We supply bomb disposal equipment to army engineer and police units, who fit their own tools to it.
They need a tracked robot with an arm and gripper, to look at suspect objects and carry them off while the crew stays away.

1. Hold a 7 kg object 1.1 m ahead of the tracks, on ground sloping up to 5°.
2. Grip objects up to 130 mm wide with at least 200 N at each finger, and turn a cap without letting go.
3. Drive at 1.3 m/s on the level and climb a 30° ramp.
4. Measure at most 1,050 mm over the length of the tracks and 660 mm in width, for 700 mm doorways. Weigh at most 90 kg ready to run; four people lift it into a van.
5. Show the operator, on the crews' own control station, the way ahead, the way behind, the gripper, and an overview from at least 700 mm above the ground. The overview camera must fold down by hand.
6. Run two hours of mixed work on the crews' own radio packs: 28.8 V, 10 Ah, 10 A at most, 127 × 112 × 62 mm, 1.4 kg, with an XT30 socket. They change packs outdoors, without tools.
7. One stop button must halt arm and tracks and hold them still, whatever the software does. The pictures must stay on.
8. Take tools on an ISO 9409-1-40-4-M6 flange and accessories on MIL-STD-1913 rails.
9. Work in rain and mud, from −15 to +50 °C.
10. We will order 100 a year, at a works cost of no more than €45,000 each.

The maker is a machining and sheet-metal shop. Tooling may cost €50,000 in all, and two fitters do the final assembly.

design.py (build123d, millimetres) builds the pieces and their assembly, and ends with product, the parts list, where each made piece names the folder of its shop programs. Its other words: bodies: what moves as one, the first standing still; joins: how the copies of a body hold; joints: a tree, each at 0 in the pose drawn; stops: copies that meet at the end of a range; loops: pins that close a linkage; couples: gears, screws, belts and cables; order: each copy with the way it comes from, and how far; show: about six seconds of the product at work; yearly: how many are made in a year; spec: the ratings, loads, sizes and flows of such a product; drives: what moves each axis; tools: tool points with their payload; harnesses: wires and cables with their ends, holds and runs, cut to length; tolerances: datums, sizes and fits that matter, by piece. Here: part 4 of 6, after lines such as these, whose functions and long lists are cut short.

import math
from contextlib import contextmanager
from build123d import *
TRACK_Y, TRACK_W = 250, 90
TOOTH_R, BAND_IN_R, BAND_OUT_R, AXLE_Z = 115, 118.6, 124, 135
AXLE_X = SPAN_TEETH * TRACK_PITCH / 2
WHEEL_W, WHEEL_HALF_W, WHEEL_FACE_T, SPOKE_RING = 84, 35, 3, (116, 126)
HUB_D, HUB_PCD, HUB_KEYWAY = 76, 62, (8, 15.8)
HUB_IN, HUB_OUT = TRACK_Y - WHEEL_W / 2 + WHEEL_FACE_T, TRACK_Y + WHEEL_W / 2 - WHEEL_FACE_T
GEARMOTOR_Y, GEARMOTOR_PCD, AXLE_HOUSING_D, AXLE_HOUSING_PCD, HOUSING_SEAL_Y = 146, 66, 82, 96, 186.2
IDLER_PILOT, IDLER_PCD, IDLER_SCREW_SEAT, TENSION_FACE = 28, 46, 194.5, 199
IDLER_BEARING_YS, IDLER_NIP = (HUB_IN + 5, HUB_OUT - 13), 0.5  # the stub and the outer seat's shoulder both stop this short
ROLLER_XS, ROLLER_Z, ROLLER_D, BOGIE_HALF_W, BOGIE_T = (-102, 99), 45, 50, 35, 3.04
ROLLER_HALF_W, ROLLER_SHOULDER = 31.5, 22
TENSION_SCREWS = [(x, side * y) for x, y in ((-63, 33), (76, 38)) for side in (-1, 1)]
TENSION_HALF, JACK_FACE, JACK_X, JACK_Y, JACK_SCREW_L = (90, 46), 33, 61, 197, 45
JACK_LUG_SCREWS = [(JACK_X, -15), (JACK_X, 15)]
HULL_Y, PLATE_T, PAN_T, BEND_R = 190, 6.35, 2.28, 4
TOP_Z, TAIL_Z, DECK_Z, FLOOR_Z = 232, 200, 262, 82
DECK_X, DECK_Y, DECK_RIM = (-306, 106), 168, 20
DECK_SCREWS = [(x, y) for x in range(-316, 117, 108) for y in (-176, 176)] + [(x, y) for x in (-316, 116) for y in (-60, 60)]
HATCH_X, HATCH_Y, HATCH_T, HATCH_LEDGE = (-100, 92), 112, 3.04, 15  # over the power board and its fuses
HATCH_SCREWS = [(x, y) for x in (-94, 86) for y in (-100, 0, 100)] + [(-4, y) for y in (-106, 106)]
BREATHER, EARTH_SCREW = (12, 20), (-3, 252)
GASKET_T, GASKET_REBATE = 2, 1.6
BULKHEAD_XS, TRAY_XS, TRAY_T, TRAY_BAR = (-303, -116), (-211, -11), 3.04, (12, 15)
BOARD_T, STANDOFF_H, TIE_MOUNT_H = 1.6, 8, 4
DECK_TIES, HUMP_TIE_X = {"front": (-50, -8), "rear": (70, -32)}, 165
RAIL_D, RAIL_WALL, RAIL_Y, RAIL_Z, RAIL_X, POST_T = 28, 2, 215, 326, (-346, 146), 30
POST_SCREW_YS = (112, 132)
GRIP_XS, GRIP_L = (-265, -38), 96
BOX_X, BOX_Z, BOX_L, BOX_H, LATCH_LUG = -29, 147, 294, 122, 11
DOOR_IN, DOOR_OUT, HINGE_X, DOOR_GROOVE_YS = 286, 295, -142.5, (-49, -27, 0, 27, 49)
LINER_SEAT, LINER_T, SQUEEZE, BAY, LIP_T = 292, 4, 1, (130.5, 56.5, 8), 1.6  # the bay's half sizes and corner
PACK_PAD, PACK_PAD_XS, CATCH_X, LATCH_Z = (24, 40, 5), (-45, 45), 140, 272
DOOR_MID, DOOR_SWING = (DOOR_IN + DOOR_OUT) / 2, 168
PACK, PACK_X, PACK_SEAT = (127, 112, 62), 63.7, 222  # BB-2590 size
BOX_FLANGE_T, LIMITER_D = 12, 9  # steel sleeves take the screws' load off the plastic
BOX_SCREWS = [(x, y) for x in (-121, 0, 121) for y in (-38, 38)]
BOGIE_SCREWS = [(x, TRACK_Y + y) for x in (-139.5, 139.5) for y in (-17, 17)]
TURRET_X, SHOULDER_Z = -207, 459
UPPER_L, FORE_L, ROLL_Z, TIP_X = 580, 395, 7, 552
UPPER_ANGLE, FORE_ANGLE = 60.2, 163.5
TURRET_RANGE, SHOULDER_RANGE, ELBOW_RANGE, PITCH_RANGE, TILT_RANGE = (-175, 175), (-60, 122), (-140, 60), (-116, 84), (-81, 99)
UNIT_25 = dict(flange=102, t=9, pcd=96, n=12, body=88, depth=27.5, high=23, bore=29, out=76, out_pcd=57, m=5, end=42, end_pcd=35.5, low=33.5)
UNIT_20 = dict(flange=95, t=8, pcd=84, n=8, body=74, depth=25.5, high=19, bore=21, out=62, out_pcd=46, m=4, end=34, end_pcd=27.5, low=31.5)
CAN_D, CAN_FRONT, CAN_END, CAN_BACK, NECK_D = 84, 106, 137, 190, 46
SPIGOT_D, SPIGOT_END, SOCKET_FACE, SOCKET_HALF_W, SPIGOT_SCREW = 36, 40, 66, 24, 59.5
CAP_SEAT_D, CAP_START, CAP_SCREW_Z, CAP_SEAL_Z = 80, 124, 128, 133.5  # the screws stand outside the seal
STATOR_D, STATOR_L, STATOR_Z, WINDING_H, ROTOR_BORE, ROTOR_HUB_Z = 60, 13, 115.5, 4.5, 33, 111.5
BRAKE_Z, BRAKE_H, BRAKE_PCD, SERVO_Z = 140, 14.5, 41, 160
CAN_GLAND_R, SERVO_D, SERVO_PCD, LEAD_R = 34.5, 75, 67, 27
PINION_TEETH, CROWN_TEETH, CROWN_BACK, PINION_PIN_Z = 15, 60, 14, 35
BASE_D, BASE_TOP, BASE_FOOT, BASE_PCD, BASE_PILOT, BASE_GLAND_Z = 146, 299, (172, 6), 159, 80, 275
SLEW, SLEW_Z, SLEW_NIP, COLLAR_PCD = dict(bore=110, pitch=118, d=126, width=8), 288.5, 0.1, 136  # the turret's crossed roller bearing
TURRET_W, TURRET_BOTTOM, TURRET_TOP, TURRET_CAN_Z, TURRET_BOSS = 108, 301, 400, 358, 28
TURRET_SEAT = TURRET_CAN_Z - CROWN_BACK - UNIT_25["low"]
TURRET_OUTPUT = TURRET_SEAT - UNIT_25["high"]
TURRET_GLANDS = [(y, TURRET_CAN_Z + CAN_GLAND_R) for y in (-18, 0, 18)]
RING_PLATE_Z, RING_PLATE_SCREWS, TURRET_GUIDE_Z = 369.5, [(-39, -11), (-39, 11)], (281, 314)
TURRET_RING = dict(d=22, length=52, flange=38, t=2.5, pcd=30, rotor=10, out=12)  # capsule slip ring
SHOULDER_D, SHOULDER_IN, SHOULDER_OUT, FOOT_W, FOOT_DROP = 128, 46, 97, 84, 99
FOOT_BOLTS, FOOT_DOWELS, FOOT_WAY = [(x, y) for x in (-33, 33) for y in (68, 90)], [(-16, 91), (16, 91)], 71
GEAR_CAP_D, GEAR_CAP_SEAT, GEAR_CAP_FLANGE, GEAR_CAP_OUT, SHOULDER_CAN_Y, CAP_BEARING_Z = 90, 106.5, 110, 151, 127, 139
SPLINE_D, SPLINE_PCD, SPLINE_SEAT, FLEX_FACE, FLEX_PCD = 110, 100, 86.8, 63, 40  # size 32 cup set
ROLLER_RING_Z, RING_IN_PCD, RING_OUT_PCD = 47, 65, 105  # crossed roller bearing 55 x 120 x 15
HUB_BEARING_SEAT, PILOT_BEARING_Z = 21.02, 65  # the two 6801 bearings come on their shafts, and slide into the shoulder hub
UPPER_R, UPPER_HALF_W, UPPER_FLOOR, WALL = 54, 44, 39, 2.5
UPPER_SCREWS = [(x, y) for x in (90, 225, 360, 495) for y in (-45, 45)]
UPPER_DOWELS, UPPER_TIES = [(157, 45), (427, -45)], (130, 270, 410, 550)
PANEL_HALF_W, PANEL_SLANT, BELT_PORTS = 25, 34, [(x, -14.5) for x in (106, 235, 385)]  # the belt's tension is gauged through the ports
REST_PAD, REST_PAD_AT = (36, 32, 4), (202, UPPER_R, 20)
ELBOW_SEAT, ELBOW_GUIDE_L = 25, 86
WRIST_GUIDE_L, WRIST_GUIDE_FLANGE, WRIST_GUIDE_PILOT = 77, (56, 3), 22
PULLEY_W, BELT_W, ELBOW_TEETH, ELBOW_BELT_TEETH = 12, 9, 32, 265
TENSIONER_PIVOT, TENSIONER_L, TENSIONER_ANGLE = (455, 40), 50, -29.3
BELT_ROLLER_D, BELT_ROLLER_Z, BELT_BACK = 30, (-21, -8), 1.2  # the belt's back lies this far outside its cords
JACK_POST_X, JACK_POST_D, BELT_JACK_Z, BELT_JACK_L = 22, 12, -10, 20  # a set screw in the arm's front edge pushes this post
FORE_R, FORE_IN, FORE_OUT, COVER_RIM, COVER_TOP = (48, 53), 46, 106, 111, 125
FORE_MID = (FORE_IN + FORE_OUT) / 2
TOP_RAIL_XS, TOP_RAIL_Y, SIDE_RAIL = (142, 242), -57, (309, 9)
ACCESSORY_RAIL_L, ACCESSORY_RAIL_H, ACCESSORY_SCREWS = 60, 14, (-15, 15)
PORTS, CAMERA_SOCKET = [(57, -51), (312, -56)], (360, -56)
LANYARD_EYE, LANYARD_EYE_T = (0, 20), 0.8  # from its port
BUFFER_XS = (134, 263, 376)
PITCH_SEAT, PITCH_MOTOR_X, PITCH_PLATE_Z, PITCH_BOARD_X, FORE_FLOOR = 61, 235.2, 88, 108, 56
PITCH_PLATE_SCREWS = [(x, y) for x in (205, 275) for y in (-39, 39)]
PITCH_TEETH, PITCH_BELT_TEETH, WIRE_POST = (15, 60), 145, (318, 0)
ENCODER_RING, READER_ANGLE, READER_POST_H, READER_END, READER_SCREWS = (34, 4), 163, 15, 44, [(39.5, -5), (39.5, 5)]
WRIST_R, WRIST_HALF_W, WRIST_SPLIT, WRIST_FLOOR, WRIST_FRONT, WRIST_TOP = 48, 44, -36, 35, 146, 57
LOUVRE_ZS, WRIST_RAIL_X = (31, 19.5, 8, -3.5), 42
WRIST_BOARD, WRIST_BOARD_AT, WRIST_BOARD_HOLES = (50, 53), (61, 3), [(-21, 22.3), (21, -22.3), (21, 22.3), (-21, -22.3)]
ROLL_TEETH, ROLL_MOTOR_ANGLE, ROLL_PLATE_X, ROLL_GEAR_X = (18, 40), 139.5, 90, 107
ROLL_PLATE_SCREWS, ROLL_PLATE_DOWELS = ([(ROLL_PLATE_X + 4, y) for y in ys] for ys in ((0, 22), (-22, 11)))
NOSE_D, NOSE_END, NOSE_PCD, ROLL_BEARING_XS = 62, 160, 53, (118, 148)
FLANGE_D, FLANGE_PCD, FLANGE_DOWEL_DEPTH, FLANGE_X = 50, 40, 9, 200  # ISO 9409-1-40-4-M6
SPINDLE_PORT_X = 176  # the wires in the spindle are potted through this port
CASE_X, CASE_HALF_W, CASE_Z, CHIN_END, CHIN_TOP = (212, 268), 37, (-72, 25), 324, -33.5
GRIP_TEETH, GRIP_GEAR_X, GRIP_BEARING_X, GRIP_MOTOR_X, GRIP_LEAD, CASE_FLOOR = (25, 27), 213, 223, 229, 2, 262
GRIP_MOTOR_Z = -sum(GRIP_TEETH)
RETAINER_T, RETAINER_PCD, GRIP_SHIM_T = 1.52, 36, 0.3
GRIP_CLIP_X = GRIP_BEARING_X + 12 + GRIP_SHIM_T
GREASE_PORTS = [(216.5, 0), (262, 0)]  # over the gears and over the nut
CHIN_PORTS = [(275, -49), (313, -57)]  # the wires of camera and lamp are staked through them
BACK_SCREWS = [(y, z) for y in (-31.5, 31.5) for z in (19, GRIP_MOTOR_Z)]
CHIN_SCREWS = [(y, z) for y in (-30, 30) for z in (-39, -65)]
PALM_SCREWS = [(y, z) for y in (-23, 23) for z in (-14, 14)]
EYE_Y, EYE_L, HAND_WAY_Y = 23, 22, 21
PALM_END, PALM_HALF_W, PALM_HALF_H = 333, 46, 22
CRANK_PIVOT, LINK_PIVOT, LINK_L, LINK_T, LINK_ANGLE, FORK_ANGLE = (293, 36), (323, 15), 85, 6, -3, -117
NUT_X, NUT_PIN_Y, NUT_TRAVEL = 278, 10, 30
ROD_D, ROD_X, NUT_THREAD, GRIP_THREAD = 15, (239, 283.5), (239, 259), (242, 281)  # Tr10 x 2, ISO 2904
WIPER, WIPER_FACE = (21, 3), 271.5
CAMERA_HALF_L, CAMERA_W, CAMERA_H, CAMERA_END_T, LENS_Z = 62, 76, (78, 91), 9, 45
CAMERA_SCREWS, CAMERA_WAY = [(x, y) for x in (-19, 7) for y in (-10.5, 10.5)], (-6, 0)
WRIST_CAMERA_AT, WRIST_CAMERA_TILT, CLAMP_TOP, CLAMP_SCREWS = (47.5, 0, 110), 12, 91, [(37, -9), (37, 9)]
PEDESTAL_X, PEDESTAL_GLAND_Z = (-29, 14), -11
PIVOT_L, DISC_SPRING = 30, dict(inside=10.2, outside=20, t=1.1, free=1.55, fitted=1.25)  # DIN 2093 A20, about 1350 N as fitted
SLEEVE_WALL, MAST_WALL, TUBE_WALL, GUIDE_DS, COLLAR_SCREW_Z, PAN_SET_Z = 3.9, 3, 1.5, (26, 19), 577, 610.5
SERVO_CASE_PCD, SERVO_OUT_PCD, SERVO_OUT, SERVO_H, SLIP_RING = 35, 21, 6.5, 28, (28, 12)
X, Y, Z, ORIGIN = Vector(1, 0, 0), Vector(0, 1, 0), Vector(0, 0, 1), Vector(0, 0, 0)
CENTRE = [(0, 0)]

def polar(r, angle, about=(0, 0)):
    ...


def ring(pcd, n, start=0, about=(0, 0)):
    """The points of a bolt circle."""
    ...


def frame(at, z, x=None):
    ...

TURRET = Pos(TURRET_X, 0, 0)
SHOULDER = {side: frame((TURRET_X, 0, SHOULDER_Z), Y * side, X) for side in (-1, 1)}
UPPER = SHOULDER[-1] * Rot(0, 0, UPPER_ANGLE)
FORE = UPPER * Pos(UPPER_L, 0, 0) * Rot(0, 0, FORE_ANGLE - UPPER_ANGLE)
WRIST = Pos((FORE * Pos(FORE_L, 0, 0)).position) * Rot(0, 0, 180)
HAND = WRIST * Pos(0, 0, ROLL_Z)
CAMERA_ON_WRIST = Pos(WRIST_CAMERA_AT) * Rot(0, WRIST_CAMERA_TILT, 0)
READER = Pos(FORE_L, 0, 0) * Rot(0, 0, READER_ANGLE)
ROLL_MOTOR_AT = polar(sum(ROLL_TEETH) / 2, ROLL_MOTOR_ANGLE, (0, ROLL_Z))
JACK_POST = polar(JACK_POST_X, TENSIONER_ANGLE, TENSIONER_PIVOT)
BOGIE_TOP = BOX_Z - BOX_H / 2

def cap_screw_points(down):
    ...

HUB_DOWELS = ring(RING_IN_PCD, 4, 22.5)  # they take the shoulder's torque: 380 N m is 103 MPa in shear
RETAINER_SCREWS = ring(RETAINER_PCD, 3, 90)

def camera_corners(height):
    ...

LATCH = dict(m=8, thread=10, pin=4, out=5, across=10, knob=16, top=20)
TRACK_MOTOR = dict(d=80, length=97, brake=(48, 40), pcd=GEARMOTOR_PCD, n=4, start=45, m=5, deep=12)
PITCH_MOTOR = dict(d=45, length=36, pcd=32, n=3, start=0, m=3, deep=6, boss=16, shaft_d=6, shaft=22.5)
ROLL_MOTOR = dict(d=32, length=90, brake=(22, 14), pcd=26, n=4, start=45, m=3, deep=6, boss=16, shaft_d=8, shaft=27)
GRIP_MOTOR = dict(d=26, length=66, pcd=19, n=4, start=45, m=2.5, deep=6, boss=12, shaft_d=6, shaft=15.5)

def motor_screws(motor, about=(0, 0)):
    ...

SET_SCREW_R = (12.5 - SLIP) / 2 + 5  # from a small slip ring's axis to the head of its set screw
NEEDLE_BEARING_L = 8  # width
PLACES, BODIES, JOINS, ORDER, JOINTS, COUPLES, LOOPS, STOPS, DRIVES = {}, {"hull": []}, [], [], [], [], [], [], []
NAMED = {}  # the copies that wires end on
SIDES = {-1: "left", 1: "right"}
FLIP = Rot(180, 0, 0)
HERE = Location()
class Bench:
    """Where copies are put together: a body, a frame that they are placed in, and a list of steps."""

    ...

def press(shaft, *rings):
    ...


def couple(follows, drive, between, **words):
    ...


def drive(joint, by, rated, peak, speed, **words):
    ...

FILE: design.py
def mount_board(bench, piece, name, points, high=STANDOFF_H):
    bench.pattern(f"Standoff M3x{high}", points, 0, 1, 10)
    NAMED[name] = bench.put(piece, Z * 45, at=Pos(0, 0, high)), bench.on(at=Pos(0, 0, high))
    bench.buttons(3, 6, points, high + BOARD_T)


def build_wheel(wheel):
    inner, outer = TRACK_Y - WHEEL_W / 2, TRACK_Y + WHEEL_W / 2
    wheel.put("Wheel half", Z * -45, at=Pos(0, 0, inner))
    wheel.buttons(5, 12, ring(HUB_PCD, 6, 90), inner, -1)
    half = wheel.put("Wheel half", Z * 45, at=Pos(0, 0, outer) * Rot(0, 180, 0))
    wheel.put("Hub cap", Z * 10, at=Pos(0, 0, outer))
    wheel.buttons(5, 16, ring(HUB_PCD, 6, 90), outer + PAN_T)
    return half


def retain_wheel(axle, level):
    axle.put("Washer M8x30", Z * 12, at=Pos(0, 0, level))
    axle.buttons(8, 16, CENTRE, level + 1.5)


def build_track(hull, side):
    word = SIDES[side]
    rear = hull.on(at=frame((AXLE_X, 0, AXLE_Z), Y * side, X * -side))
    sprocket = rear.joint(f"{word} track", f"{word} sprocket", at=(0, 0, HULL_Y), axis=Z * -side)
    with rear.group(f"{word} final drive", Z * 200) as bench:
        shaft = bench.on(sprocket.body)
        housing = bench.put("Axle housing", Z * 10)
        bench.put("O-ring 78x2.5", Z * -45, at=Pos(0, 0, HOUSING_SEAL_Y))
        with shaft.group(f"{word} drive axle", Z * 90) as aside:
            axle = aside.put("Drive axle", Z * 10)
            outboard = aside.shaft_bearing("6005", 184, Z * -80, axle, bench.body)
        press(housing, outboard)  # by a sleeve on the outer ring
        press(axle, bench.bearing("6005", 150, Z * -45, housing, shaft.body))  # by a tool on both rings, with axle and housing on the anvil
        bench.put("Axle seal", Z * 95, at=Pos(0, 0, 197), press=housing)  # over a fitting cone
        shaft.put("Shaft circlip 25", Z * -35, at=Pos(0, 0, 148.8), snap=axle)
        shaft.key((6, 6, 20), 6.5, 123, axle)
        shaft.key((8, 7, 40), 8.5, 230, axle)
        flange = Pos(0, 0, GEARMOTOR_Y)
        motor = bench.step([bench.copy("Track gearmotor", flange), shaft.copy("Track gearmotor output", flange)], Z * -35)
        bench.screws(5, 25, motor_screws(TRACK_MOTOR), 162)
    rear.screws(5, 16, ring(AXLE_HOUSING_PCD, 6), 198)
    with sprocket.group(f"{word} drive wheel", Z * 95) as bench:
        bench.put("Drive hub", Z * 10)
        driven = build_wheel(bench)
    retain_wheel(sprocket, HUB_OUT)
    NAMED[f"{word} motor"] = motor[0], rear
    drive(f"{word} track", motor, 35, 80, 720, brake=True)

    front = hull.on(at=frame((-AXLE_X, 0, AXLE_Z), Y * side, X))
    with front.group(f"{word} tensioner", Z * 20) as bench:
        bench.put("Tension block", Z * 10)
        bench.put("Idler axle", Z * 15)
        bench.buttons(5, 10, ring(IDLER_PCD, 6), IDLER_SCREW_SEAT, -1)
    front.pattern("Washer M6", TENSION_SCREWS, TENSION_FACE, 1, 10)
    front.screws(6, 18, TENSION_SCREWS, TENSION_FACE + 1.6)
    front.put("Jack lug", Z * 20)
    front.screws(6, 16, JACK_LUG_SCREWS, 199)
    front.screws(8, JACK_SCREW_L, [(0, JACK_Y)], JACK_FACE + JACK_SCREW_L, 1, "x")
    idler = hull.on(at=frame((-AXLE_X, 0, AXLE_Z), Y * side, X * -side)).joint(f"{word} idler", f"{word} idler", at=(0, 0, TRACK_Y), axis=Z * -side)
    with idler.group(f"{word} idler wheel", Z * 95) as bench:
        hub = bench.put("Idler hub", Z * 10)
        bench.bearing("6005", IDLER_BEARING_YS[0], Z * -25, hub, "hull")
        bench.put("Bore circlip 47", Z * -12, at=Pos(0, 0, IDLER_BEARING_YS[0] - 1.75), snap=hub)
        bench.on("hull").put("Idler spacer", Z * 65)
        bench.bearing("6005", IDLER_BEARING_YS[1], Z * 25, hub, "hull")
        idling = build_wheel(bench)
    retain_wheel(front, IDLER_BEARING_YS[1] + 12)
    build_battery_box(hull, side, idling)
    with hull.on(at=frame((0, side * TRACK_Y, AXLE_Z), -Y, X)).group(f"{word} track") as mould:
        cord = mould.put("Track cord", Z * 10)
        track = mould.put("Track", Z * TRACK_W, overmould=cord)
    couple(f"{word} idler", f"{word} track", (idling, driven), belt=track)


def build_battery_box(hull, side, wheel):
    word = SIDES[side]
    wall = hull.on(at=frame((BOX_X, 0, BOX_Z), Y * side, X))
    with wall.group(f"{word} battery box", Z * 120) as bench:
        box = bench.put("Battery box", Z * 10)
        bench.pattern("Compression limiter", BOX_SCREWS, HULL_Y + BOX_FLANGE_T, -1, 16, press=box)
        bench.put("Box gasket", Z * -10, at=Pos(0, 0, HULL_Y))
        under, screws = Bench("hull", Pos(0, side * TRACK_Y, 0), bench.steps), [(BOX_X + x, y - TRACK_Y) for x, y in BOGIE_SCREWS]
        under.pattern("Insert M5", screws, BOGIE_TOP, -1, 14, press=box)
        under.put("Bogie frame", Z * -20)
        under.screws(5, 16, screws, BOGIE_TOP - BOGIE_T, -1)
        for x, place in zip(ROLLER_XS, ("front", "rear")):
            name, fork = f"{word} {place} roller", under.on(at=frame((x, 0, ROLLER_Z), -Y, X))
            with fork.group(name, Y * -45) as aside:
                turning = aside.joint(name, name)
                roller = turning.put("Road roller", Z * 10)
                first = turning.bearing("6001", -ROLLER_SHOULDER - 8, Z * -15, roller, "hull")
                pin = aside.put("Roller pin", Z * 70)
                press(pin, first, turning.bearing("6001", ROLLER_SHOULDER, Z * 15, roller, "hull"))
            for end in (-1, 1):
                fork.pattern("Washer M6x25", CENTRE, end * BOGIE_HALF_W, end, 8)
                fork.buttons(6, 12, CENTRE, end * (BOGIE_HALF_W + 1.5), end)
    wall.pattern("Washer M6", BOX_SCREWS, HULL_Y + BOX_FLANGE_T, 1, 22)
    wall.screws(6, 20, BOX_SCREWS, HULL_Y + BOX_FLANGE_T + 1.6)
    for x, place in ((-PACK_X, "front"), (PACK_X, "rear")):
        bay = wall.on(at=Pos(x, 0.5 * side, 0))
        NAMED[f"{word} {place} pack"] = bay.put("Battery pack", Z * 80, rests=box), bay
    door = wall.joint(f"{word} door", f"{word} door", (0, DOOR_SWING), at=(HINGE_X, 0, DOOR_MID), axis=-Y)
    with door.group(f"{word} door", Z * 35) as bench:
        plate = bench.put("Battery door", Z * 10)
        liner = bench.put("Door liner", Z * -20, at=Pos(0, 0, LINER_SEAT - LINER_T), glue=plate)
        bench.several("Pack pad", [Pos(x, 0, LINER_SEAT - LINER_T - PACK_PAD[2]) for x in PACK_PAD_XS], Z * -10, glue=liner)
        catch = bench.put("Door catch", Z * -10, at=Pos(CATCH_X, 0, 0))
    for end in (-1, 1):
        door.pattern("Dowel 4x30", [(HINGE_X, DOOR_MID)], end * (BOX_H / 2 - 30), end, 31, "y", press=plate)
    STOPS.append({"joint": f"{word} door", "at": DOOR_SWING, "between": [plate, wheel]})
    build_plunger(wall.on(at=frame((BOX_L / 2 + LATCH_LUG, 0, LATCH_Z), X)), "Door latch", f"{word} latch", LATCH, f"{word} door", catch)


def build_plunger(bench, piece, name, size, locks, caught):
    """Its sprung pin keeps a joint from moving until it is pulled out."""
    pin = bench.joint(name, name, (0, size["out"]), "slide")
    _, bolt = bench.step([bench.copy(f"{piece} body"), pin.copy(f"{piece} pin")], Z * (size["thread"] + size["out"] + 1))
    next(joint for joint in JOINTS if joint["name"] == locks).update(after={name: size["out"]}, holds_by=[bolt, caught])


def build_deck(hull):
    with hull.group("deck", Z * 20) as bench:
        deck = bench.put("Deck", Z * 10)
        bench.put("Deck gasket", Z * -10, at=Pos(0, 0, TOP_Z), glue=deck)
    hull.buttons(5, 12, DECK_SCREWS, TOP_Z + 5)
    hull.buttons(4, 6, [EARTH_SCREW], -DECK_Y, -1, "y")
    hull.put("Hatch gasket", Z * 10, at=Pos(0, 0, DECK_Z - HATCH_T - GASKET_REBATE), glue=deck)
    hatch = hull.put("Service hatch", Z * 20, at=Pos(0, 0, DECK_Z - HATCH_T))
    hull.buttons(4, 10, HATCH_SCREWS, DECK_Z)
    hull.pattern("Breather", [BREATHER], DECK_Z, 1, 10)
    for place, at in DECK_TIES.items():
        hull.tie_mount(f"{place} deck tie", hatch, (*at, DECK_Z), Z, X)
    for side, posts in ((1, ("Left post", "Right post")), (-1, ("Right post", "Left post"))):
        with hull.group(f"{SIDES[side]} rail", Z * 110) as bench:
            rail = bench.put("Rail", Z * 10, at=Pos(0, side * RAIL_Y, RAIL_Z))
            bench.put(posts[0], X * -30, at=Pos(RAIL_X[0], 0, 0), weld=rail)
            bench.put(posts[1], X * 30, at=Pos(RAIL_X[1], 0, 0) * Rot(0, 0, 180), weld=rail)
            bench.several("Rail grip", [Pos(x, side * RAIL_Y, RAIL_Z) for x in GRIP_XS], glue=rail)
        hull.screws(6, 16, [(x, side * y) for x in (RAIL_X[0] - POST_T / 2, RAIL_X[1] + POST_T / 2) for y in POST_SCREW_YS], TOP_Z + 9)


def build_can(socket, name, crown_side):
    """Motor, brake, encoder and driver of one arm axis; gives stator, rotor and pinion."""
    socket.joint(f"{name} motor", f"{name} rotor", at=(0, 0, STATOR_Z))
    with socket.group(f"{name} drive", Z * 50) as can:
        rotor = can.on(f"{name} rotor", Rot(0, 0, crown_side))
        housing = can.put("Can housing", Z * 10)
        stator = can.put("Motor stator", Z * 30, glue=housing)
        with rotor.group(f"{name} rotor", Z * 120) as bench:
            shaft = bench.put("Motor shaft", Z * 10)
            hub = bench.put("Rotor hub", Z * 45, press=shaft)
            magnets = bench.put("Motor rotor", Z * 40, at=Pos(0, 0, STATOR_Z - 0.5), glue=hub)
            bench.put("Encoder magnet", Z * 5, at=Pos(0, 0, 154.8), glue=shaft)
        press(shaft, can.bearing("698", 42.5, Z * -30, housing, rotor.body))
        can.put("Bore circlip 19", Z * -25, at=Pos(0, 0, 41.5), snap=housing)
        pinion = rotor.put("Bevel pinion", Z * -20)
        rotor.cross_pin(2, 12, PINION_PIN_Z, [shaft, pinion])
        with can.group(f"{name} end shield", Z * 30) as bench:
            shield = bench.put("End shield", Z * 10)
            press(shaft, bench.bearing("698", 132, Z * -10, shield, rotor.body))
            bench.put("Grommet 6.5", Z * 6, at=Pos(CAN_GLAND_R, 0, BRAKE_Z), glue=shield)
        brake = can.step([can.copy("Brake body"), rotor.copy("Brake disc")], Z * 20)
        can.screws(3, 20, ring(BRAKE_PCD, 3, 60), BRAKE_Z + BRAKE_H)
        mount_board(can.on(at=Pos(0, 0, BRAKE_Z)), "Servo board", f"{name} board", ring(SERVO_PCD, 3, 60), SERVO_Z - BRAKE_Z)
        mouth = can.on(at=Pos(CAN_GLAND_R, 0, CAN_FRONT) * FLIP)
        NAMED[f"{name} can gland"] = mouth.put("Gland M8", Z * 8), mouth
        can.put("O-ring 77x1.5", Z * 45, at=Pos(0, 0, CAP_SEAL_Z))
    NAMED[f"{name} stator"], NAMED[f"{name} brake"] = (stator, socket), (brake[0], socket)
    return stator, magnets, pinion


def close_can(socket, *aside):
    socket.put("Can cap", Z * 80, *aside)
    for side in (-1, 1):
        socket.buttons(3, 6, [(0, CAP_SCREW_Z)], side * CAN_D / 2, side, "y")


def hollow_unit(case, size, output_body, input_body, move):
    return case.step([case.copy(f"Reducer {size} case"), case.on(output_body).copy(f"Reducer {size} output"), case.on(input_body).copy(f"Reducer {size} input")], move)


def build_turret(hull):
    base = hull.on(at=TURRET)
    turret = base.joint("turret", "turret", TURRET_RANGE, at=(0, 0, TURRET_SEAT))
    turret.joint("turret input", "turret input", at=(0, 0, TURRET_SEAT))
    with turret.group("turret", Z * 20) as bench:
        housing = bench.put("Turret housing", Z * 10)
        seat = bench.on(at=Pos(0, 0, TURRET_SEAT) * FLIP)
        with seat.group("turret reducer", Z * 60) as aside:
            _, output, wave = hollow_unit(aside, 25, "hull", "turret input", Z * 10)
            apex = aside.on("turret input", Pos(0, 0, -UNIT_25["low"] - CROWN_BACK))
            gear = apex.put("Ring crown gear", Z * -10)
            apex.screws(3, 10, ring(UNIT_25["end_pcd"], 4, 45), 10, -1)
        fixed = bench.on("hull")
        bench.put("Turret carrier", Z * -20)
        fixed.put("Turret collar", Z * -20)
        bench.step([fixed.copy("Turret bearing outer ring"), bench.copy("Turret bearing inner ring")], Z * -15)
        bench.put("Turret clamp ring", Z * -10, at=Pos(0, 0, SLEW_Z - TRAY_T))
        bench.screws(3, 35, ring(UNIT_25["pcd"], UNIT_25["n"]), SLEW_Z - TRAY_T, -1)
        foot = fixed.put("Turret base", Z * -25)
        fixed.screws(5, 16, ring(UNIT_25["out_pcd"], 8, 22.5), TURRET_OUTPUT - 8, -1)
        fixed.screws(4, 30, ring(COLLAR_PCD, 12, 15), DECK_Z + 5.5, -1)
        with fixed.group("turret guide", Z * 125) as aside:
            guide = aside.put("Turret guide", Z * 10, at=Pos(0, 0, TURRET_GUIDE_Z[0]), glue=foot)
            bush = aside.put("Drive bush", Z * 12, at=Pos(0, 0, TURRET_GUIDE_Z[1] - 8), glue=guide)
        with bench.on(at=Pos(0, 0, RING_PLATE_Z)).group("turret slip ring", Z * 100) as aside:
            aside.put("Slip ring plate", Z * 10)
            stator, rotor = aside.step([aside.copy("Turret ring stator"), aside.on("hull").copy("Turret ring rotor", press=bush)], Z * -15)
            aside.buttons(3, 6, ring(TURRET_RING["pcd"], 3, 60), -TURRET_RING["t"], -1)
            NAMED["turret slip ring"], NAMED["turret slip rotor"] = (stator, aside), (rotor, aside)
        bench.buttons(3, 8, RING_PLATE_SCREWS, RING_PLATE_Z + TRAY_T)
        mouth = fixed.on(at=frame((71, 0, BASE_GLAND_Z), X, Y))
        NAMED["base gland"] = mouth.put("Gland M12", Z * 12), mouth
        for name, (y, z) in zip(("shoulder", "turret", "elbow"), TURRET_GLANDS):
            mouth = bench.on(at=frame((TURRET_W / 2, y, z), X, Y))
            NAMED[f"{name} feed gland"] = mouth.put("Gland M8", Z * 20), mouth
        for side in (-1, 1):
            bench.pattern("Dowel 6x16", [(x, SHOULDER_Z - y) for x, y in FOOT_DOWELS], side * 38, side, 18, "y", press=housing)
    for point in ring(BASE_PCD, 8, 22.5):
        base.screws(6, 20, [point], DECK_Z + BASE_FOOT[1], then=(Vector(point) * 0.2, Z * 130))
    socket = turret.on(at=frame((0, 0, TURRET_CAN_Z), X, Z))
    *motor, pinion = build_can(socket, "turret", 0)
    for side in (-1, 1):
        socket.screws(4, 16, [(0, SPIGOT_SCREW)], side * TURRET_BOSS, side, "y")
    couple("turret input", "turret", (wave, output), ratio=160, unit=True)
    couple("turret motor", "turret input", (pinion, gear), ratio=CROWN_TEETH / PINION_TEETH)
    drive("turret", motor, 140, 229, 25, brake=True)
    return turret, socket


def close_shoulder(cheek, side, piece, name, shaft, shaft_body):
    """The shaft's outer bearing, the gear cap that slides over it, and the drive can behind."""
    seat = Pos(0, 0, CAP_BEARING_Z)
    cheek.step([cheek.copy("Bearing 6800 outer ring", seat), cheek.on(shaft_body).copy("Bearing 6800 inner ring", seat, press=shaft)], Z * 10)
    cheek.put("Bearing shim", Z * 10, at=Pos(0, 0, CAP_BEARING_Z + 5))
    cheek.put(piece, Z * 60)
    cheek.screws(4, 20, cap_screw_points(side), GEAR_CAP_FLANGE)
    socket = cheek.on(at=frame((0, 0, SHOULDER_CAN_Y), X, Y * side))
    parts = build_can(socket, name, 90 * side)
    for end in (-1, 1):
        socket.screws(4, 12, [(0, SPIGOT_SCREW)], end * SOCKET_HALF_W, end, "x")
    return socket, *parts


CROWN_ON_SHAFT = Pos(0, 0, SHOULDER_CAN_Y) * FLIP

def build_shoulder():
    cheek = Bench("turret", SHOULDER[-1], ORDER)
    cheek.joint("shoulder", "upper arm", SHOULDER_RANGE, at=(0, 0, ROLLER_RING_Z))
    spinning = cheek.joint("shoulder input", "shoulder input", at=(0, 0, SPLINE_SEAT))
    with cheek.group("shoulder reducer", Z * 30) as bench:
        arm = bench.on("upper arm", Rot(0, 0, UPPER_ANGLE))
        bench.put("Reducer housing", Z * 10)
        bench.step([bench.copy("Crossed roller outer ring"), arm.copy("Crossed roller inner ring")], Z * -20)
        bench.screws(5, 16, ring(RING_OUT_PCD, 8, 22.5), ROLLER_RING_Z + 5.4, -1)
        hub = arm.put("Shoulder hub", Z * -35)
        arm.pattern("Dowel 6x16", HUB_DOWELS, ROLLER_RING_Z, -1, 12, press=hub)
        cup = arm.put("Flexspline", Z * 40)
        arm.screws(8, 16, ring(FLEX_PCD, 8), FLEX_FACE + 5)
        bench.put("Circular spline", Z * 20)
        bench.screws(5, 20, ring(SPLINE_PCD, 12), SPLINE_SEAT + 14)
    cheek.screws(8, 30, [(x, -y) for x, y in FOOT_BOLTS], SHOULDER_IN + 17)
    with spinning.group("shoulder input", Z * 45) as bench:
        shaft = bench.put("Shoulder shaft", Z * 10)
        bench.key((5, 5, 16), 4, 89, shaft)
        wave = bench.put("Wave generator", Z * -45)
        bench.put("Shaft circlip 14", Z * -25, at=Pos(0, 0, SPLINE_SEAT - 1), snap=shaft)
        gear = bench.put("Hub crown gear", Z * 35, at=CROWN_ON_SHAFT)
        bench.cross_pin(3, 20, SHOULDER_CAN_Y, [shaft, gear])
        bench.shaft_bearing("6801", PILOT_BEARING_Z, Z * -10, shaft, arm.body)
    socket, *motor, pinion = close_shoulder(cheek, -1, "Near gear cap", "shoulder", shaft, spinning.body)
    couple("shoulder input", "shoulder", (wave, cup), ratio=-160, unit=True)
    couple("shoulder motor", "shoulder input", (pinion, gear), ratio=CROWN_TEETH / PINION_TEETH)
    drive("shoulder", motor, 255, 380, 20, brake=True)
    return socket


def build_upper_arm():
    arm, cheek = Bench("upper arm", UPPER, ORDER), Bench("turret", SHOULDER[1], ORDER)
    elbow = Pos(UPPER_L, 0, ELBOW_SEAT)
    belt_z = ELBOW_SEAT - UNIT_25["low"] - PULLEY_W / 2
    arm.on(at=elbow).joint("elbow", "forearm", ELBOW_RANGE)
    arm.on(at=elbow).joint("elbow input", "elbow input")
    with arm.group("upper arm", Z * -120) as bench:
        near = bench.put("Upper arm near half", Z * 10)
        seat = bench.on(at=elbow)
        parts = [seat.copy("Reducer 25 case"), seat.on("forearm", Rot(0, 0, FORE_ANGLE - UPPER_ANGLE)).copy("Reducer 25 output"), seat.on("elbow input").copy("Reducer 25 input")]
        _, output, wave = seat.step(parts, Z * -55)
        seat.screws(3, 14, ring(UNIT_25["pcd"], UNIT_25["n"]), 0, -1)
        end = seat.on("elbow input", Pos(0, 0, -UNIT_25["low"] - PULLEY_W))
        far_pulley = end.put("Elbow pulley", Z * -15)
        end.screws(3, 20, ring(UNIT_25["end_pcd"], 4, 45), 0, -1)
        bench.pattern("Dowel 6x16", UPPER_DOWELS, 8, -1, 12, press=near)
    arm.pattern("Washer M5", ring(RING_IN_PCD, 8), ELBOW_SEAT + UNIT_25["t"], -1, 8)
    arm.screws(5, 25, ring(RING_IN_PCD, 8), ELBOW_SEAT + UNIT_25["t"] - 1, -1)
    cross = cheek.joint("cross shaft", "cross shaft", at=(0, 0, CAP_BEARING_Z))
    with cross.group("cross shaft", Z * 110) as bench:
        shaft = bench.put("Cross shaft", Z * 10)
        near_pulley = bench.put("Cross shaft pulley", Z * -75, at=Pos(0, 0, -belt_z - PULLEY_W / 2))
        bench.cross_pin(3, 20, 3.5, [shaft, near_pulley])
        bench.shaft_bearing("6801", -ROLLER_RING_Z, Z * -10, shaft, arm.body)
    belt = arm.put("Elbow belt", at=Pos(0, 0, belt_z))  # endless belts and tracks are slipped over slack wheels, not wound
    lever = arm.on(at=Pos(*TENSIONER_PIVOT) * Rot(0, 0, TENSIONER_ANGLE))
    with lever.group("belt tensioner", Z * -30) as bench:
        bench.put("Tensioner arm", Z * 10)
        stud = bench.on(at=Pos(TENSIONER_L, 0, 0))
        with stud.joint("belt idler", "belt idler", at=(0, 0, belt_z)).group("belt roller", Z * -16) as aside:
            roller = aside.put("Belt roller", Z * 10)
            for z in (6, 0):
                aside.bearing("698", BELT_ROLLER_Z[0] + z, Z * -15, roller, arm.body)
        stud.pattern("Washer M5", CENTRE, BELT_ROLLER_Z[0], -1, 8)
        stud.buttons(5, 10, CENTRE, BELT_ROLLER_Z[0] - 1, -1)
    lever.screws(5, 16, CENTRE, -6, -1)
    with arm.group("upper arm lid", Z * -160) as bench:
        far = bench.put("Upper arm far half", Z * 10)
        trunnion_ring = bench.bearing("6812", -UPPER_HALF_W, Z * -15, far, "turret")
        for k, x in enumerate(UPPER_TIES):
            bench.tie_mount(f"upper tie {k}", far, (x, 0, -UPPER_FLOOR), Z, X)
    arm.screws(4, 20, UPPER_SCREWS, -12, -1)
    housing = cheek.put("Trunnion housing", Z * 120)
    cheek.tie_mount("trunnion tie", housing, (-10, 38, SHOULDER_IN + 7), Z, X)
    press(housing, trunnion_ring)
    cheek.screws(8, 30, FOOT_BOLTS, SHOULDER_IN + 17)
    with cheek.group("partition", Z * 130) as bench:
        wall = bench.put("Partition", Z * 10)
        bench.put("Shaft guard", Z * -15, at=Pos(0, 0, 23), glue=wall)
    gear = cross.put("Hub crown gear", Z * 35, at=CROWN_ON_SHAFT)
    cross.cross_pin(3, 20, SHOULDER_CAN_Y, [shaft, gear])
    socket, *motor, pinion = close_shoulder(cheek, 1, "Far gear cap", "elbow", shaft, cross.body)
    arm.pattern(f"Set screw M5x{BELT_JACK_L}", [(JACK_POST[0], BELT_JACK_Z)], JACK_POST[1] + JACK_POST_D / 2 + BELT_JACK_L, 1, BELT_JACK_L + 1, "y")
    arm.pattern("Blanking plug", [TENSIONER_PIVOT], -UPPER_HALF_W, -1, 10)
    arm.buttons(4, 6, BELT_PORTS, UPPER_R, 1, "y")
    arm.put("Rest pad", Y * 8, at=frame(REST_PAD_AT, Y, X), glue=near)
    couple("elbow input", "elbow", (wave, output), ratio=-160, unit=True)
    couple("cross shaft", "elbow input", (near_pulley, far_pulley), belt=belt, ratio=-1)
    couple("elbow motor", "cross shaft", (pinion, gear), ratio=CROWN_TEETH / PINION_TEETH)
    drive("elbow", motor, 140, 229, 25, brake=True, **{"with": "shoulder"})
    return socket


def accessory_rail(bench):
    rail = bench.put("Accessory rail", Z * 10)
    bench.screws(4, 10, [(x, 0) for x in ACCESSORY_SCREWS], 5.5)
    return rail


def line_guide(bench, tube, d, ends):
    """A tube through a hollow reducer has its mouths lined for the wires that twist in it."""
    for level, side in zip(ends, (-1, 1)):
        bench.pattern(f"Grommet {d - 2 * TUBE_WALL:g}", CENTRE, level, side, 6, glue=tube)


def build_forearm():
    arm = Bench("forearm", FORE, ORDER)
    shell = arm.put("Forearm", Z * 20)
    arm.screws(5, 16, ring(UNIT_25["out_pcd"], 8, 22.5), FORE_FLOOR)
    with arm.on(at=Pos(0, 0, FORE_FLOOR - ELBOW_GUIDE_L)).group("elbow guide", Z * 138) as bench:
        line_guide(bench, bench.put("Elbow guide", Z * 10, glue=shell), GUIDE_DS[0], (0, ELBOW_GUIDE_L))
    seat = arm.on(at=Pos(FORE_L, 0, PITCH_SEAT) * FLIP)
    arm.joint("wrist pitch", "wrist", PITCH_RANGE, at=(FORE_L, 0, PITCH_SEAT))
    arm.joint("pitch input", "pitch input", at=(FORE_L, 0, PITCH_SEAT))
    parts = [seat.copy("Reducer 20 case"), seat.on("wrist", Rot(0, 0, FORE_ANGLE)).copy("Reducer 20 output"), seat.on("pitch input").copy("Reducer 20 input")]
    _, output, wave = seat.step(parts, Z * -70)
    seat.screws(3, 14, ring(UNIT_20["pcd"], UNIT_20["n"]), 0, -1)
    level = PITCH_SEAT + UNIT_20["low"]
    end = arm.on("pitch input", Pos(FORE_L, 0, level))
    large = end.put("Wrist pulley", Z * 20)
    end.screws(3, 20, ring(UNIT_20["end_pcd"], 4, 45), PULLEY_W)
    with arm.group("pitch drive", Z * 60) as bench:
        plate = bench.put("Pitch motor plate", Z * 10, at=Pos(0, 0, PITCH_PLATE_Z))
        bench.tie_mount("plate tie", plate, (205, -24, PITCH_PLATE_Z + TRAY_T), Z, X)
        case = bench.on(at=Pos(PITCH_MOTOR_X, 0, PITCH_PLATE_Z))
        rotor = case.joint("pitch motor", "pitch rotor")
        motor = case.step([case.copy("Pitch motor"), rotor.copy("Pitch motor shaft")], Z * -30)
        case.buttons(3, 8, motor_screws(PITCH_MOTOR), TRAY_T)
        small = rotor.put("Motor pulley", Z * 22, at=Pos(0, 0, level - PITCH_PLATE_Z))
        rotor.pattern("Set screw M3x5", [(0, level - PITCH_PLATE_Z + PULLEY_W + 3)], 7.5, 1, 7, "x")
        NAMED["wire post"] = bench.pattern("Standoff M3x20", [WIRE_POST], PITCH_PLATE_Z + TRAY_T, 1, 10)[0]
    arm.buttons(4, 10, PITCH_PLATE_SCREWS, PITCH_PLATE_Z + TRAY_T)
    belt = arm.put("Wrist belt", at=Pos(0, 0, level + PULLEY_W / 2))
    mount_board(arm.on(at=Pos(PITCH_BOARD_X, 0, FORE_FLOOR) * Rot(0, 0, 180)), "Servo board", "pitch board", ring(SERVO_PCD, 3, 60))
    for x in TOP_RAIL_XS:
        accessory_rail(arm.on(at=frame((x, TOP_RAIL_Y, FORE_MID), -Y, X)))
    for x, y in PORTS:
        port = arm.on(at=frame((x, y, FORE_MID), -Y, X))
        port.put("Lanyard", Z * 10, press=port.put("Blanking plug", Z * 10))
        port.buttons(3, 6, [LANYARD_EYE], LANYARD_EYE_T)
    port = arm.on(at=frame((*CAMERA_SOCKET, FORE_MID + 18), -Y, X))
    NAMED["Camera socket"] = port.put("Camera socket", Z * 12), port
    taper = math.degrees(math.asin((FORE_R[1] - FORE_R[0]) / FORE_L))
    arm.on(at=Rot(0, 0, taper)).several("Rubber buffer", [frame((x, FORE_R[0], FORE_MID), -Y) for x in BUFFER_XS], Y * 6, glue=shell)
    arm.on(at=Rot(0, 0, -taper)).tie_mount("forearm tie", shell, (48, WALL - FORE_R[0], 94), Y, X)
    NAMED["pitch motor"] = motor[0], arm
    couple("pitch input", "wrist pitch", (wave, output), ratio=-160, unit=True)
    couple("pitch motor", "pitch input", (small, large), belt=belt)
    drive("wrist pitch", motor, 56, 110, 40, brake=True)
    return arm


def build_pitch_reader(forearm):
    """Reads the absolute ring on the wrist's guide tube."""
    posts = forearm.on(at=Pos(0, 0, PITCH_PLATE_Z + TRAY_T) * READER)
    posts.pattern(f"Standoff M3x{READER_POST_H}", READER_SCREWS, 0, 1, 10)
    reader = posts.on(at=Pos(0, 0, READER_POST_H))
    NAMED["pitch encoder"] = reader.put("Encoder reader", Z * 15), reader
    reader.buttons(3, 6, READER_SCREWS, 2)


def build_wrist(forearm):
    wrist = Bench("wrist", WRIST, ORDER)
    roll = frame((0, 0, ROLL_Z), X, -Y)
    hand = wrist.on(at=roll).joint("wrist roll", "hand", at=(0, 0, WRIST_FRONT))
    with wrist.group("wrist", Y * -20) as bench:
        housing = bench.put("Wrist housing", Y * -10)
        axis, shaft, seats = bench.on(at=roll), bench.on(hand.body, roll), bench.on(at=roll * Rot(0, 0, 90))
        with seats.group("wrist nose", Z * 35) as aside:
            nose = aside.put("Wrist nose", Z * 10)
            front = aside.bearing("6805", ROLL_BEARING_XS[1], Z * 18, nose, hand.body)
            aside.put("Roll seal", Z * 8, at=Pos(0, 0, NOSE_END - 4), press=nose)
        axis.screws(3, 16, ring(NOSE_PCD, 6), WRIST_FRONT + 10)
        with shaft.group("roll spindle", Z * 62) as aside:
            spindle = aside.put("Roll spindle", Z * 10)
            aside.pattern("Dowel 6x16", [(FLANGE_PCD / 2, 0)], FLANGE_X - 8, 1, 10, press=spindle)
        press(spindle, front)  # drawn in by a bolt through its bore, against a tube on the inner ring
        press(spindle, seats.bearing("6805", ROLL_BEARING_XS[0], Z * -24, nose, hand.body, then=(Y * -70,)))  # by the same bolt and a tool on both rings
    floor, flange = wrist.on(at=frame((0, WRIST_FLOOR, 0), Y, X)), -WRIST_GUIDE_FLANGE[1]
    guide = floor.put("Wrist guide", Z * -82)
    floor.screws(4, 20, ring(UNIT_20["out_pcd"], 8, 22.5), flange, -1)
    floor.put("Encoder ring", Z * 10, at=Pos(0, 0, WRIST_GUIDE_L - ENCODER_RING[1]), glue=guide)
    line_guide(floor, guide, GUIDE_DS[1], (flange, WRIST_GUIDE_L))
    build_pitch_reader(forearm)
    mount_board(wrist.on(at=frame((WRIST_BOARD_AT[0], WRIST_FLOOR, WRIST_BOARD_AT[1]), -Y, X)), "Wrist board", "wrist board", WRIST_BOARD_HOLES)
    hand.screws(5, 12, [(0, SPINDLE_PORT_X)], FLANGE_D / 2 + 1, 1, "y")
    gear = hand.put("Roll gear", Z * -15, X * 70, at=Pos(0, 0, ROLL_GEAR_X))
    hand.put("Shaft circlip 18", Z * -6, X * 60, at=Pos(0, 0, ROLL_GEAR_X - 1.2), snap=spindle)
    with wrist.group("roll drive", X * -11, Y * -80) as bench:
        plate = bench.put("Roll motor plate", X * 10)
        case = bench.on(at=frame((ROLL_PLATE_X, *ROLL_MOTOR_AT), X, Y))
        seat = Pos(0, 0, ROLL_GEAR_X - ROLL_PLATE_X - NEEDLE_BEARING_L - 0.7)
        case.step([case.copy("Needle bearing cup", seat, press=plate), case.copy("Needle bearing needles", seat)], Z * 10)
        rotor = case.joint("roll motor", "roll pinion").on(at=Rot(0, 0, ROLL_MOTOR_ANGLE + 180))
        motor = case.step([case.copy("Roll gearmotor"), rotor.copy("Roll gearmotor shaft")], Z * -32)
        case.screws(3, 12, motor_screws(ROLL_MOTOR), 8)
        pinion = rotor.put("Roll pinion", Z * 14, at=Pos(0, 0, ROLL_GEAR_X - ROLL_PLATE_X), glue=motor[1])
        slip_ring(bench.on(at=frame((ROLL_PLATE_X + 8, 0, ROLL_Z), X, Y)), "roll", "hand", spindle, -32)
        bench.pattern("Set screw M3x5", [(ROLL_PLATE_X + 4, 0)], ROLL_Z - SET_SCREW_R, -1, 7)
    wrist.buttons(4, 10, ROLL_PLATE_SCREWS, WRIST_R)  # they hold the plate against the press, and are tightened once the dowels are in
    wrist.pattern("Pull dowel", ROLL_PLATE_DOWELS, WRIST_R, 1, 12, press=plate)
    NAMED["roll motor"] = motor[0], case
    couple("roll motor", "wrist roll", (pinion, gear), ratio=-ROLL_TEETH[1] / ROLL_TEETH[0])
    drive("wrist roll", motor, 15, 20, 90, brake=True)
    return wrist, accessory_rail(wrist.on(at=Pos(WRIST_RAIL_X, 0, WRIST_TOP)))


def slip_ring(bench, name, turning_body, driver, travel):
    """A set screw holds its stator; a soft sleeve drives its rotor and lets it find its own centre."""
    turning = bench.on(turning_body)
    with bench.group(f"{name} slip ring", Z * travel) as aside:
        stator, rotor = aside.step([aside.copy("Slip ring stator"), turning.copy("Slip ring rotor")], Z * 10)
        aside.step([turning.copy("Drive sleeve", Pos(0, 0, SLIP_RING[1] - 7), press=[rotor, driver])], Z * 10)
    NAMED[f"{name} slip ring"], NAMED[f"{name} slip rotor"] = (stator, bench), (rotor, bench)


def bushes(bench, points, holder):
    for side in (-1, 1):
        bench.pattern("Flanged bush", points, side * PALM_HALF_H, side, 9, press=holder)


def build_gripper():
    hand = Bench("hand", HAND, ORDER)
    hand.put("Gripper back", X * 10)
    hand.screws(6, 16, ring(FLANGE_PCD, 4, 45), FLANGE_X + 5.5, 1, "x")
    with hand.group("gripper", X * 20) as bench:
        case = bench.put("Gripper case", X * 10)
        flange = bench.on(at=frame((GRIP_MOTOR_X, 0, GRIP_MOTOR_Z), -X, -Z))
        rotor = flange.joint("grip motor", "grip pinion", axis=-Z)
        motor = flange.step([flange.copy("Grip gearmotor"), rotor.copy("Grip gearmotor shaft")], Z * -60)
        flange.screws(2.5, 8, motor_screws(GRIP_MOTOR), 3.5)
        axis = bench.on(at=frame(ORIGIN, X, -Z))
        spindle = axis.joint("grip screw", "grip screw", at=(0, 0, GRIP_BEARING_X + 6))
        with spindle.group("grip screw", Z * -75) as aside:
            screw, seat = aside.put("Grip screw", Z * 10), Pos(0, 0, GRIP_BEARING_X)
            aside.step([axis.copy("Bearing 3000 outer ring", seat, press=case), aside.copy("Bearing 3000 inner ring", seat, press=screw)], Z * 60)
            aside.put("Grip shim", Z * 50, at=Pos(0, 0, GRIP_CLIP_X - GRIP_SHIM_T))
            aside.put("E-clip 8", Y * 15, at=Pos(0, 0, GRIP_CLIP_X), snap=screw)
        bench.put("Bearing retainer", X * -15, at=frame((GRIP_BEARING_X - RETAINER_T, 0, 0), X, Y))
        bench.buttons(3, 10, RETAINER_SCREWS, GRIP_BEARING_X - RETAINER_T, -1, "x")
        gears = [axis.on(body).put("Grip gear", Z * -14, at=Pos(-z, 0, GRIP_GEAR_X), glue=shaft)
                 for body, z, shaft in ((spindle.body, 0, screw), (rotor.body, GRIP_MOTOR_Z, motor[1]))]
        stud = axis.on(at=Pos(-GRIP_MOTOR_Z / 2, 0, CASE_X[0]))
        stud.put("Dowel 6x20", Z * -25, at=Pos(0, 0, 1), press=case)
        idler = stud.joint("grip idler", "grip idler").put("Grip idler", Z * -14, at=Pos(0, 0, 0.5))
        slide = bench.joint("grip", "grip nut", (0, NUT_TRAVEL), "slide", (NUT_X, 0, 0), X)
        axis.put("Rod wiper", Z * 8, at=Pos(0, 0, WIPER_FACE - WIPER[1]), press=case)
        nut = axis.on(slide.body).put("Grip nut", Z * 50)
        axis.on(slide.body).put("Core plug", Z * 6, at=Pos(0, 0, ROD_X[1] - 2), glue=nut)
        slide.pattern("Dowel 6x60", [(NUT_X, -NUT_PIN_Y), (NUT_X, NUT_PIN_Y)], -30, 1, 60, press=nut)
        palm = bench.put("Palm", X * 65)
        bench.screws(4, 12, PALM_SCREWS, CASE_FLOOR, -1, "x")
        for word, turn in zip(SIDES.values(), (HERE, FLIP)):
            build_finger(bench.on(at=turn), word, palm)
        with bench.group("chin", X * 35, Z * -50) as aside:
            chin = aside.put("Gripper chin", X * 10)
            for name, y in (("Gripper camera", EYE_Y), ("Gripper lamp", -EYE_Y)):
                eye = aside.on(at=frame((CHIN_END + 1 - EYE_L, y, GRIP_MOTOR_Z), X))
                NAMED[name] = eye.put(name, Z * 25, glue=chin), eye
        bench.screws(3, 12, CHIN_SCREWS, CASE_FLOOR, -1, "x")
        for side in SIDES:
            bench.buttons(3, 6, CHIN_PORTS, side * CASE_HALF_W, side, "y")
        bench.buttons(3, 6, GREASE_PORTS, CASE_Z[1])
        bench.put("Skid pad", Z * -8, at=Pos(0, 0, CASE_Z[0] - 4), glue=case)
    for y, z in BACK_SCREWS:
        hand.screws(3, 12, [(y, z)], CASE_X[0] - 6, -1, "x", then=(X * -8, Y * y))
    NAMED["grip motor"] = motor[0], flange
    couple("grip screw", "grip", (screw, nut), ratio=-360 / GRIP_LEAD)
    couple("grip idler", "grip screw", (idler, gears[0]), ratio=-GRIP_TEETH[0] / GRIP_TEETH[1])
    couple("grip motor", "grip idler", (gears[1], idler), ratio=-GRIP_TEETH[1] / GRIP_TEETH[0])
    drive("grip", motor, 1500, 2200, 3.5)


def build_finger(hand, word, palm):
    """A parallel linkage whose forked crank the nut works."""
    pivots = (CRANK_PIVOT, LINK_PIVOT)
    tips = [polar(LINK_L, LINK_ANGLE, pivot) for pivot in pivots]
    bushes(hand, pivots, palm)
    crank = hand.joint(f"{word} crank", f"{word} crank", at=CRANK_PIVOT)
    link = hand.joint(f"{word} link", f"{word} link", at=LINK_PIVOT)
    finger = crank.joint(f"{word} finger", f"{word} finger", at=tips[0])
    levers = ((crank, "Finger crank"), (link, "Finger link"))
    for (lever, _), pivot in zip(levers, pivots):
        lever.put("Finger pivot", Z * 55 * (1 if word == "left" else -1), at=Pos(*pivot))
    with finger.group(f"{word} finger", Y * 50) as bench:
        jaw = bench.put("Finger", Z * 10)
        bushes(bench, tips, jaw)
        bench.put("Finger pad", Y * -6, at=frame((0, 3, 0), -Y, X), glue=jaw)
        for (lever, _), tip in zip(levers, tips):
            bench.on(lever.body).put("Finger pivot", Z * 55, at=Pos(*tip))
    level = PALM_HALF_H + 1.1
    for (lever, piece), pivot, tip in zip(levers, pivots, tips):
        for side in (-1, 1):
            lever.put(piece, Z * side * 7.5, at=Pos(*pivot, side * (level + LINK_T / 2) - LINK_T / 2) * Rot(0, 0, LINK_ANGLE))
            lever.buttons(5, 10, [pivot, tip], side * (level + LINK_T), side)
    LOOPS.append({"between": [finger.body, link.body], "at": hand.point(*tips[1], 0), "axis": hand.way(Z)})
    LOOPS.append({"between": [crank.body, "grip nut"], "type": "slot", "at": hand.point(NUT_X, NUT_PIN_Y, level + LINK_T / 2), "axis": hand.way(Z),
                  "along": hand.way(polar(1, FORK_ANGLE + LINK_ANGLE))})


def build_camera(bench, name, housing, way):
    """Shell and block camera, before their mount goes on."""
    shell = bench.put(f"{housing} shell", Z * 10)
    NAMED[name] = bench.put("Block camera", X * 95), bench
    bench.put("Grommet 10", Z * 15, X * -80, at=Pos(*way, 3), glue=shell)
    return shell


def close_camera(bench, housing, heights):
    front, rear = bench.on(at=Pos(CAMERA_HALF_L, 0, 0)), bench.on(at=Pos(-CAMERA_HALF_L, 0, 0) * Rot(0, 0, 180))
    bezel = front.put(f"{housing} bezel", X * 12)
    front.put("Camera window", X * 8, at=frame((CAMERA_END_T - 4, 0, LENS_Z), X), glue=bezel)
    rear.put(f"{housing} back", X * 12)
    for end, height in zip((rear, front), heights):
        end.screws(3, 10, camera_corners(height), 4, 1, "x")


def build_wrist_camera(wrist, rail):
    with wrist.group("wrist camera", X * 75) as bench:
        camera = bench.on(at=CAMERA_ON_WRIST)
        shell = build_camera(camera, "wrist camera", "Camera", CAMERA_WAY)
        for end, height in zip((-1, 1), CAMERA_H):
            camera.pattern("Insert M3", camera_corners(height), end * CAMERA_HALF_L, end, 8, "x", press=shell)
        camera.put("Camera pedestal", Z * -10)
        camera.screws(3, 16, CAMERA_SCREWS, -8, -1)
        mouth = camera.on(at=frame((PEDESTAL_X[0], 0, PEDESTAL_GLAND_Z), -X, Y))
        NAMED["camera gland"] = mouth.put("Conduit gland M12", Z * 12), mouth
        bench.put("Rail clamp", Z * -10, clamp=rail)
        bench.screws(4, 12, CLAMP_SCREWS, CLAMP_TOP - 6, -1)
    close_camera(wrist.on(at=CAMERA_ON_WRIST), "Camera", CAMERA_H)


def build_friction_pivot(bench):
    """Two disc springs squeeze a horn between fibre washers. Both pivots hold 11 N m, and the level mast asks 8."""
    washer = PIVOT_L - 2 * DISC_SPRING["fitted"] - 2
    bench.put("Outer friction washer", Z * 8, at=Pos(0, 0, washer - 1))
    bench.put("Washer M10", Z * 8, at=Pos(0, 0, washer))
    for place in (Pos(0, 0, PIVOT_L - DISC_SPRING["fitted"]) * FLIP, Pos(0, 0, PIVOT_L - DISC_SPRING["fitted"])):
        bench.put("Disc spring", Z * 8, at=place)
    bench.put("Shoulder screw", Z * 45)
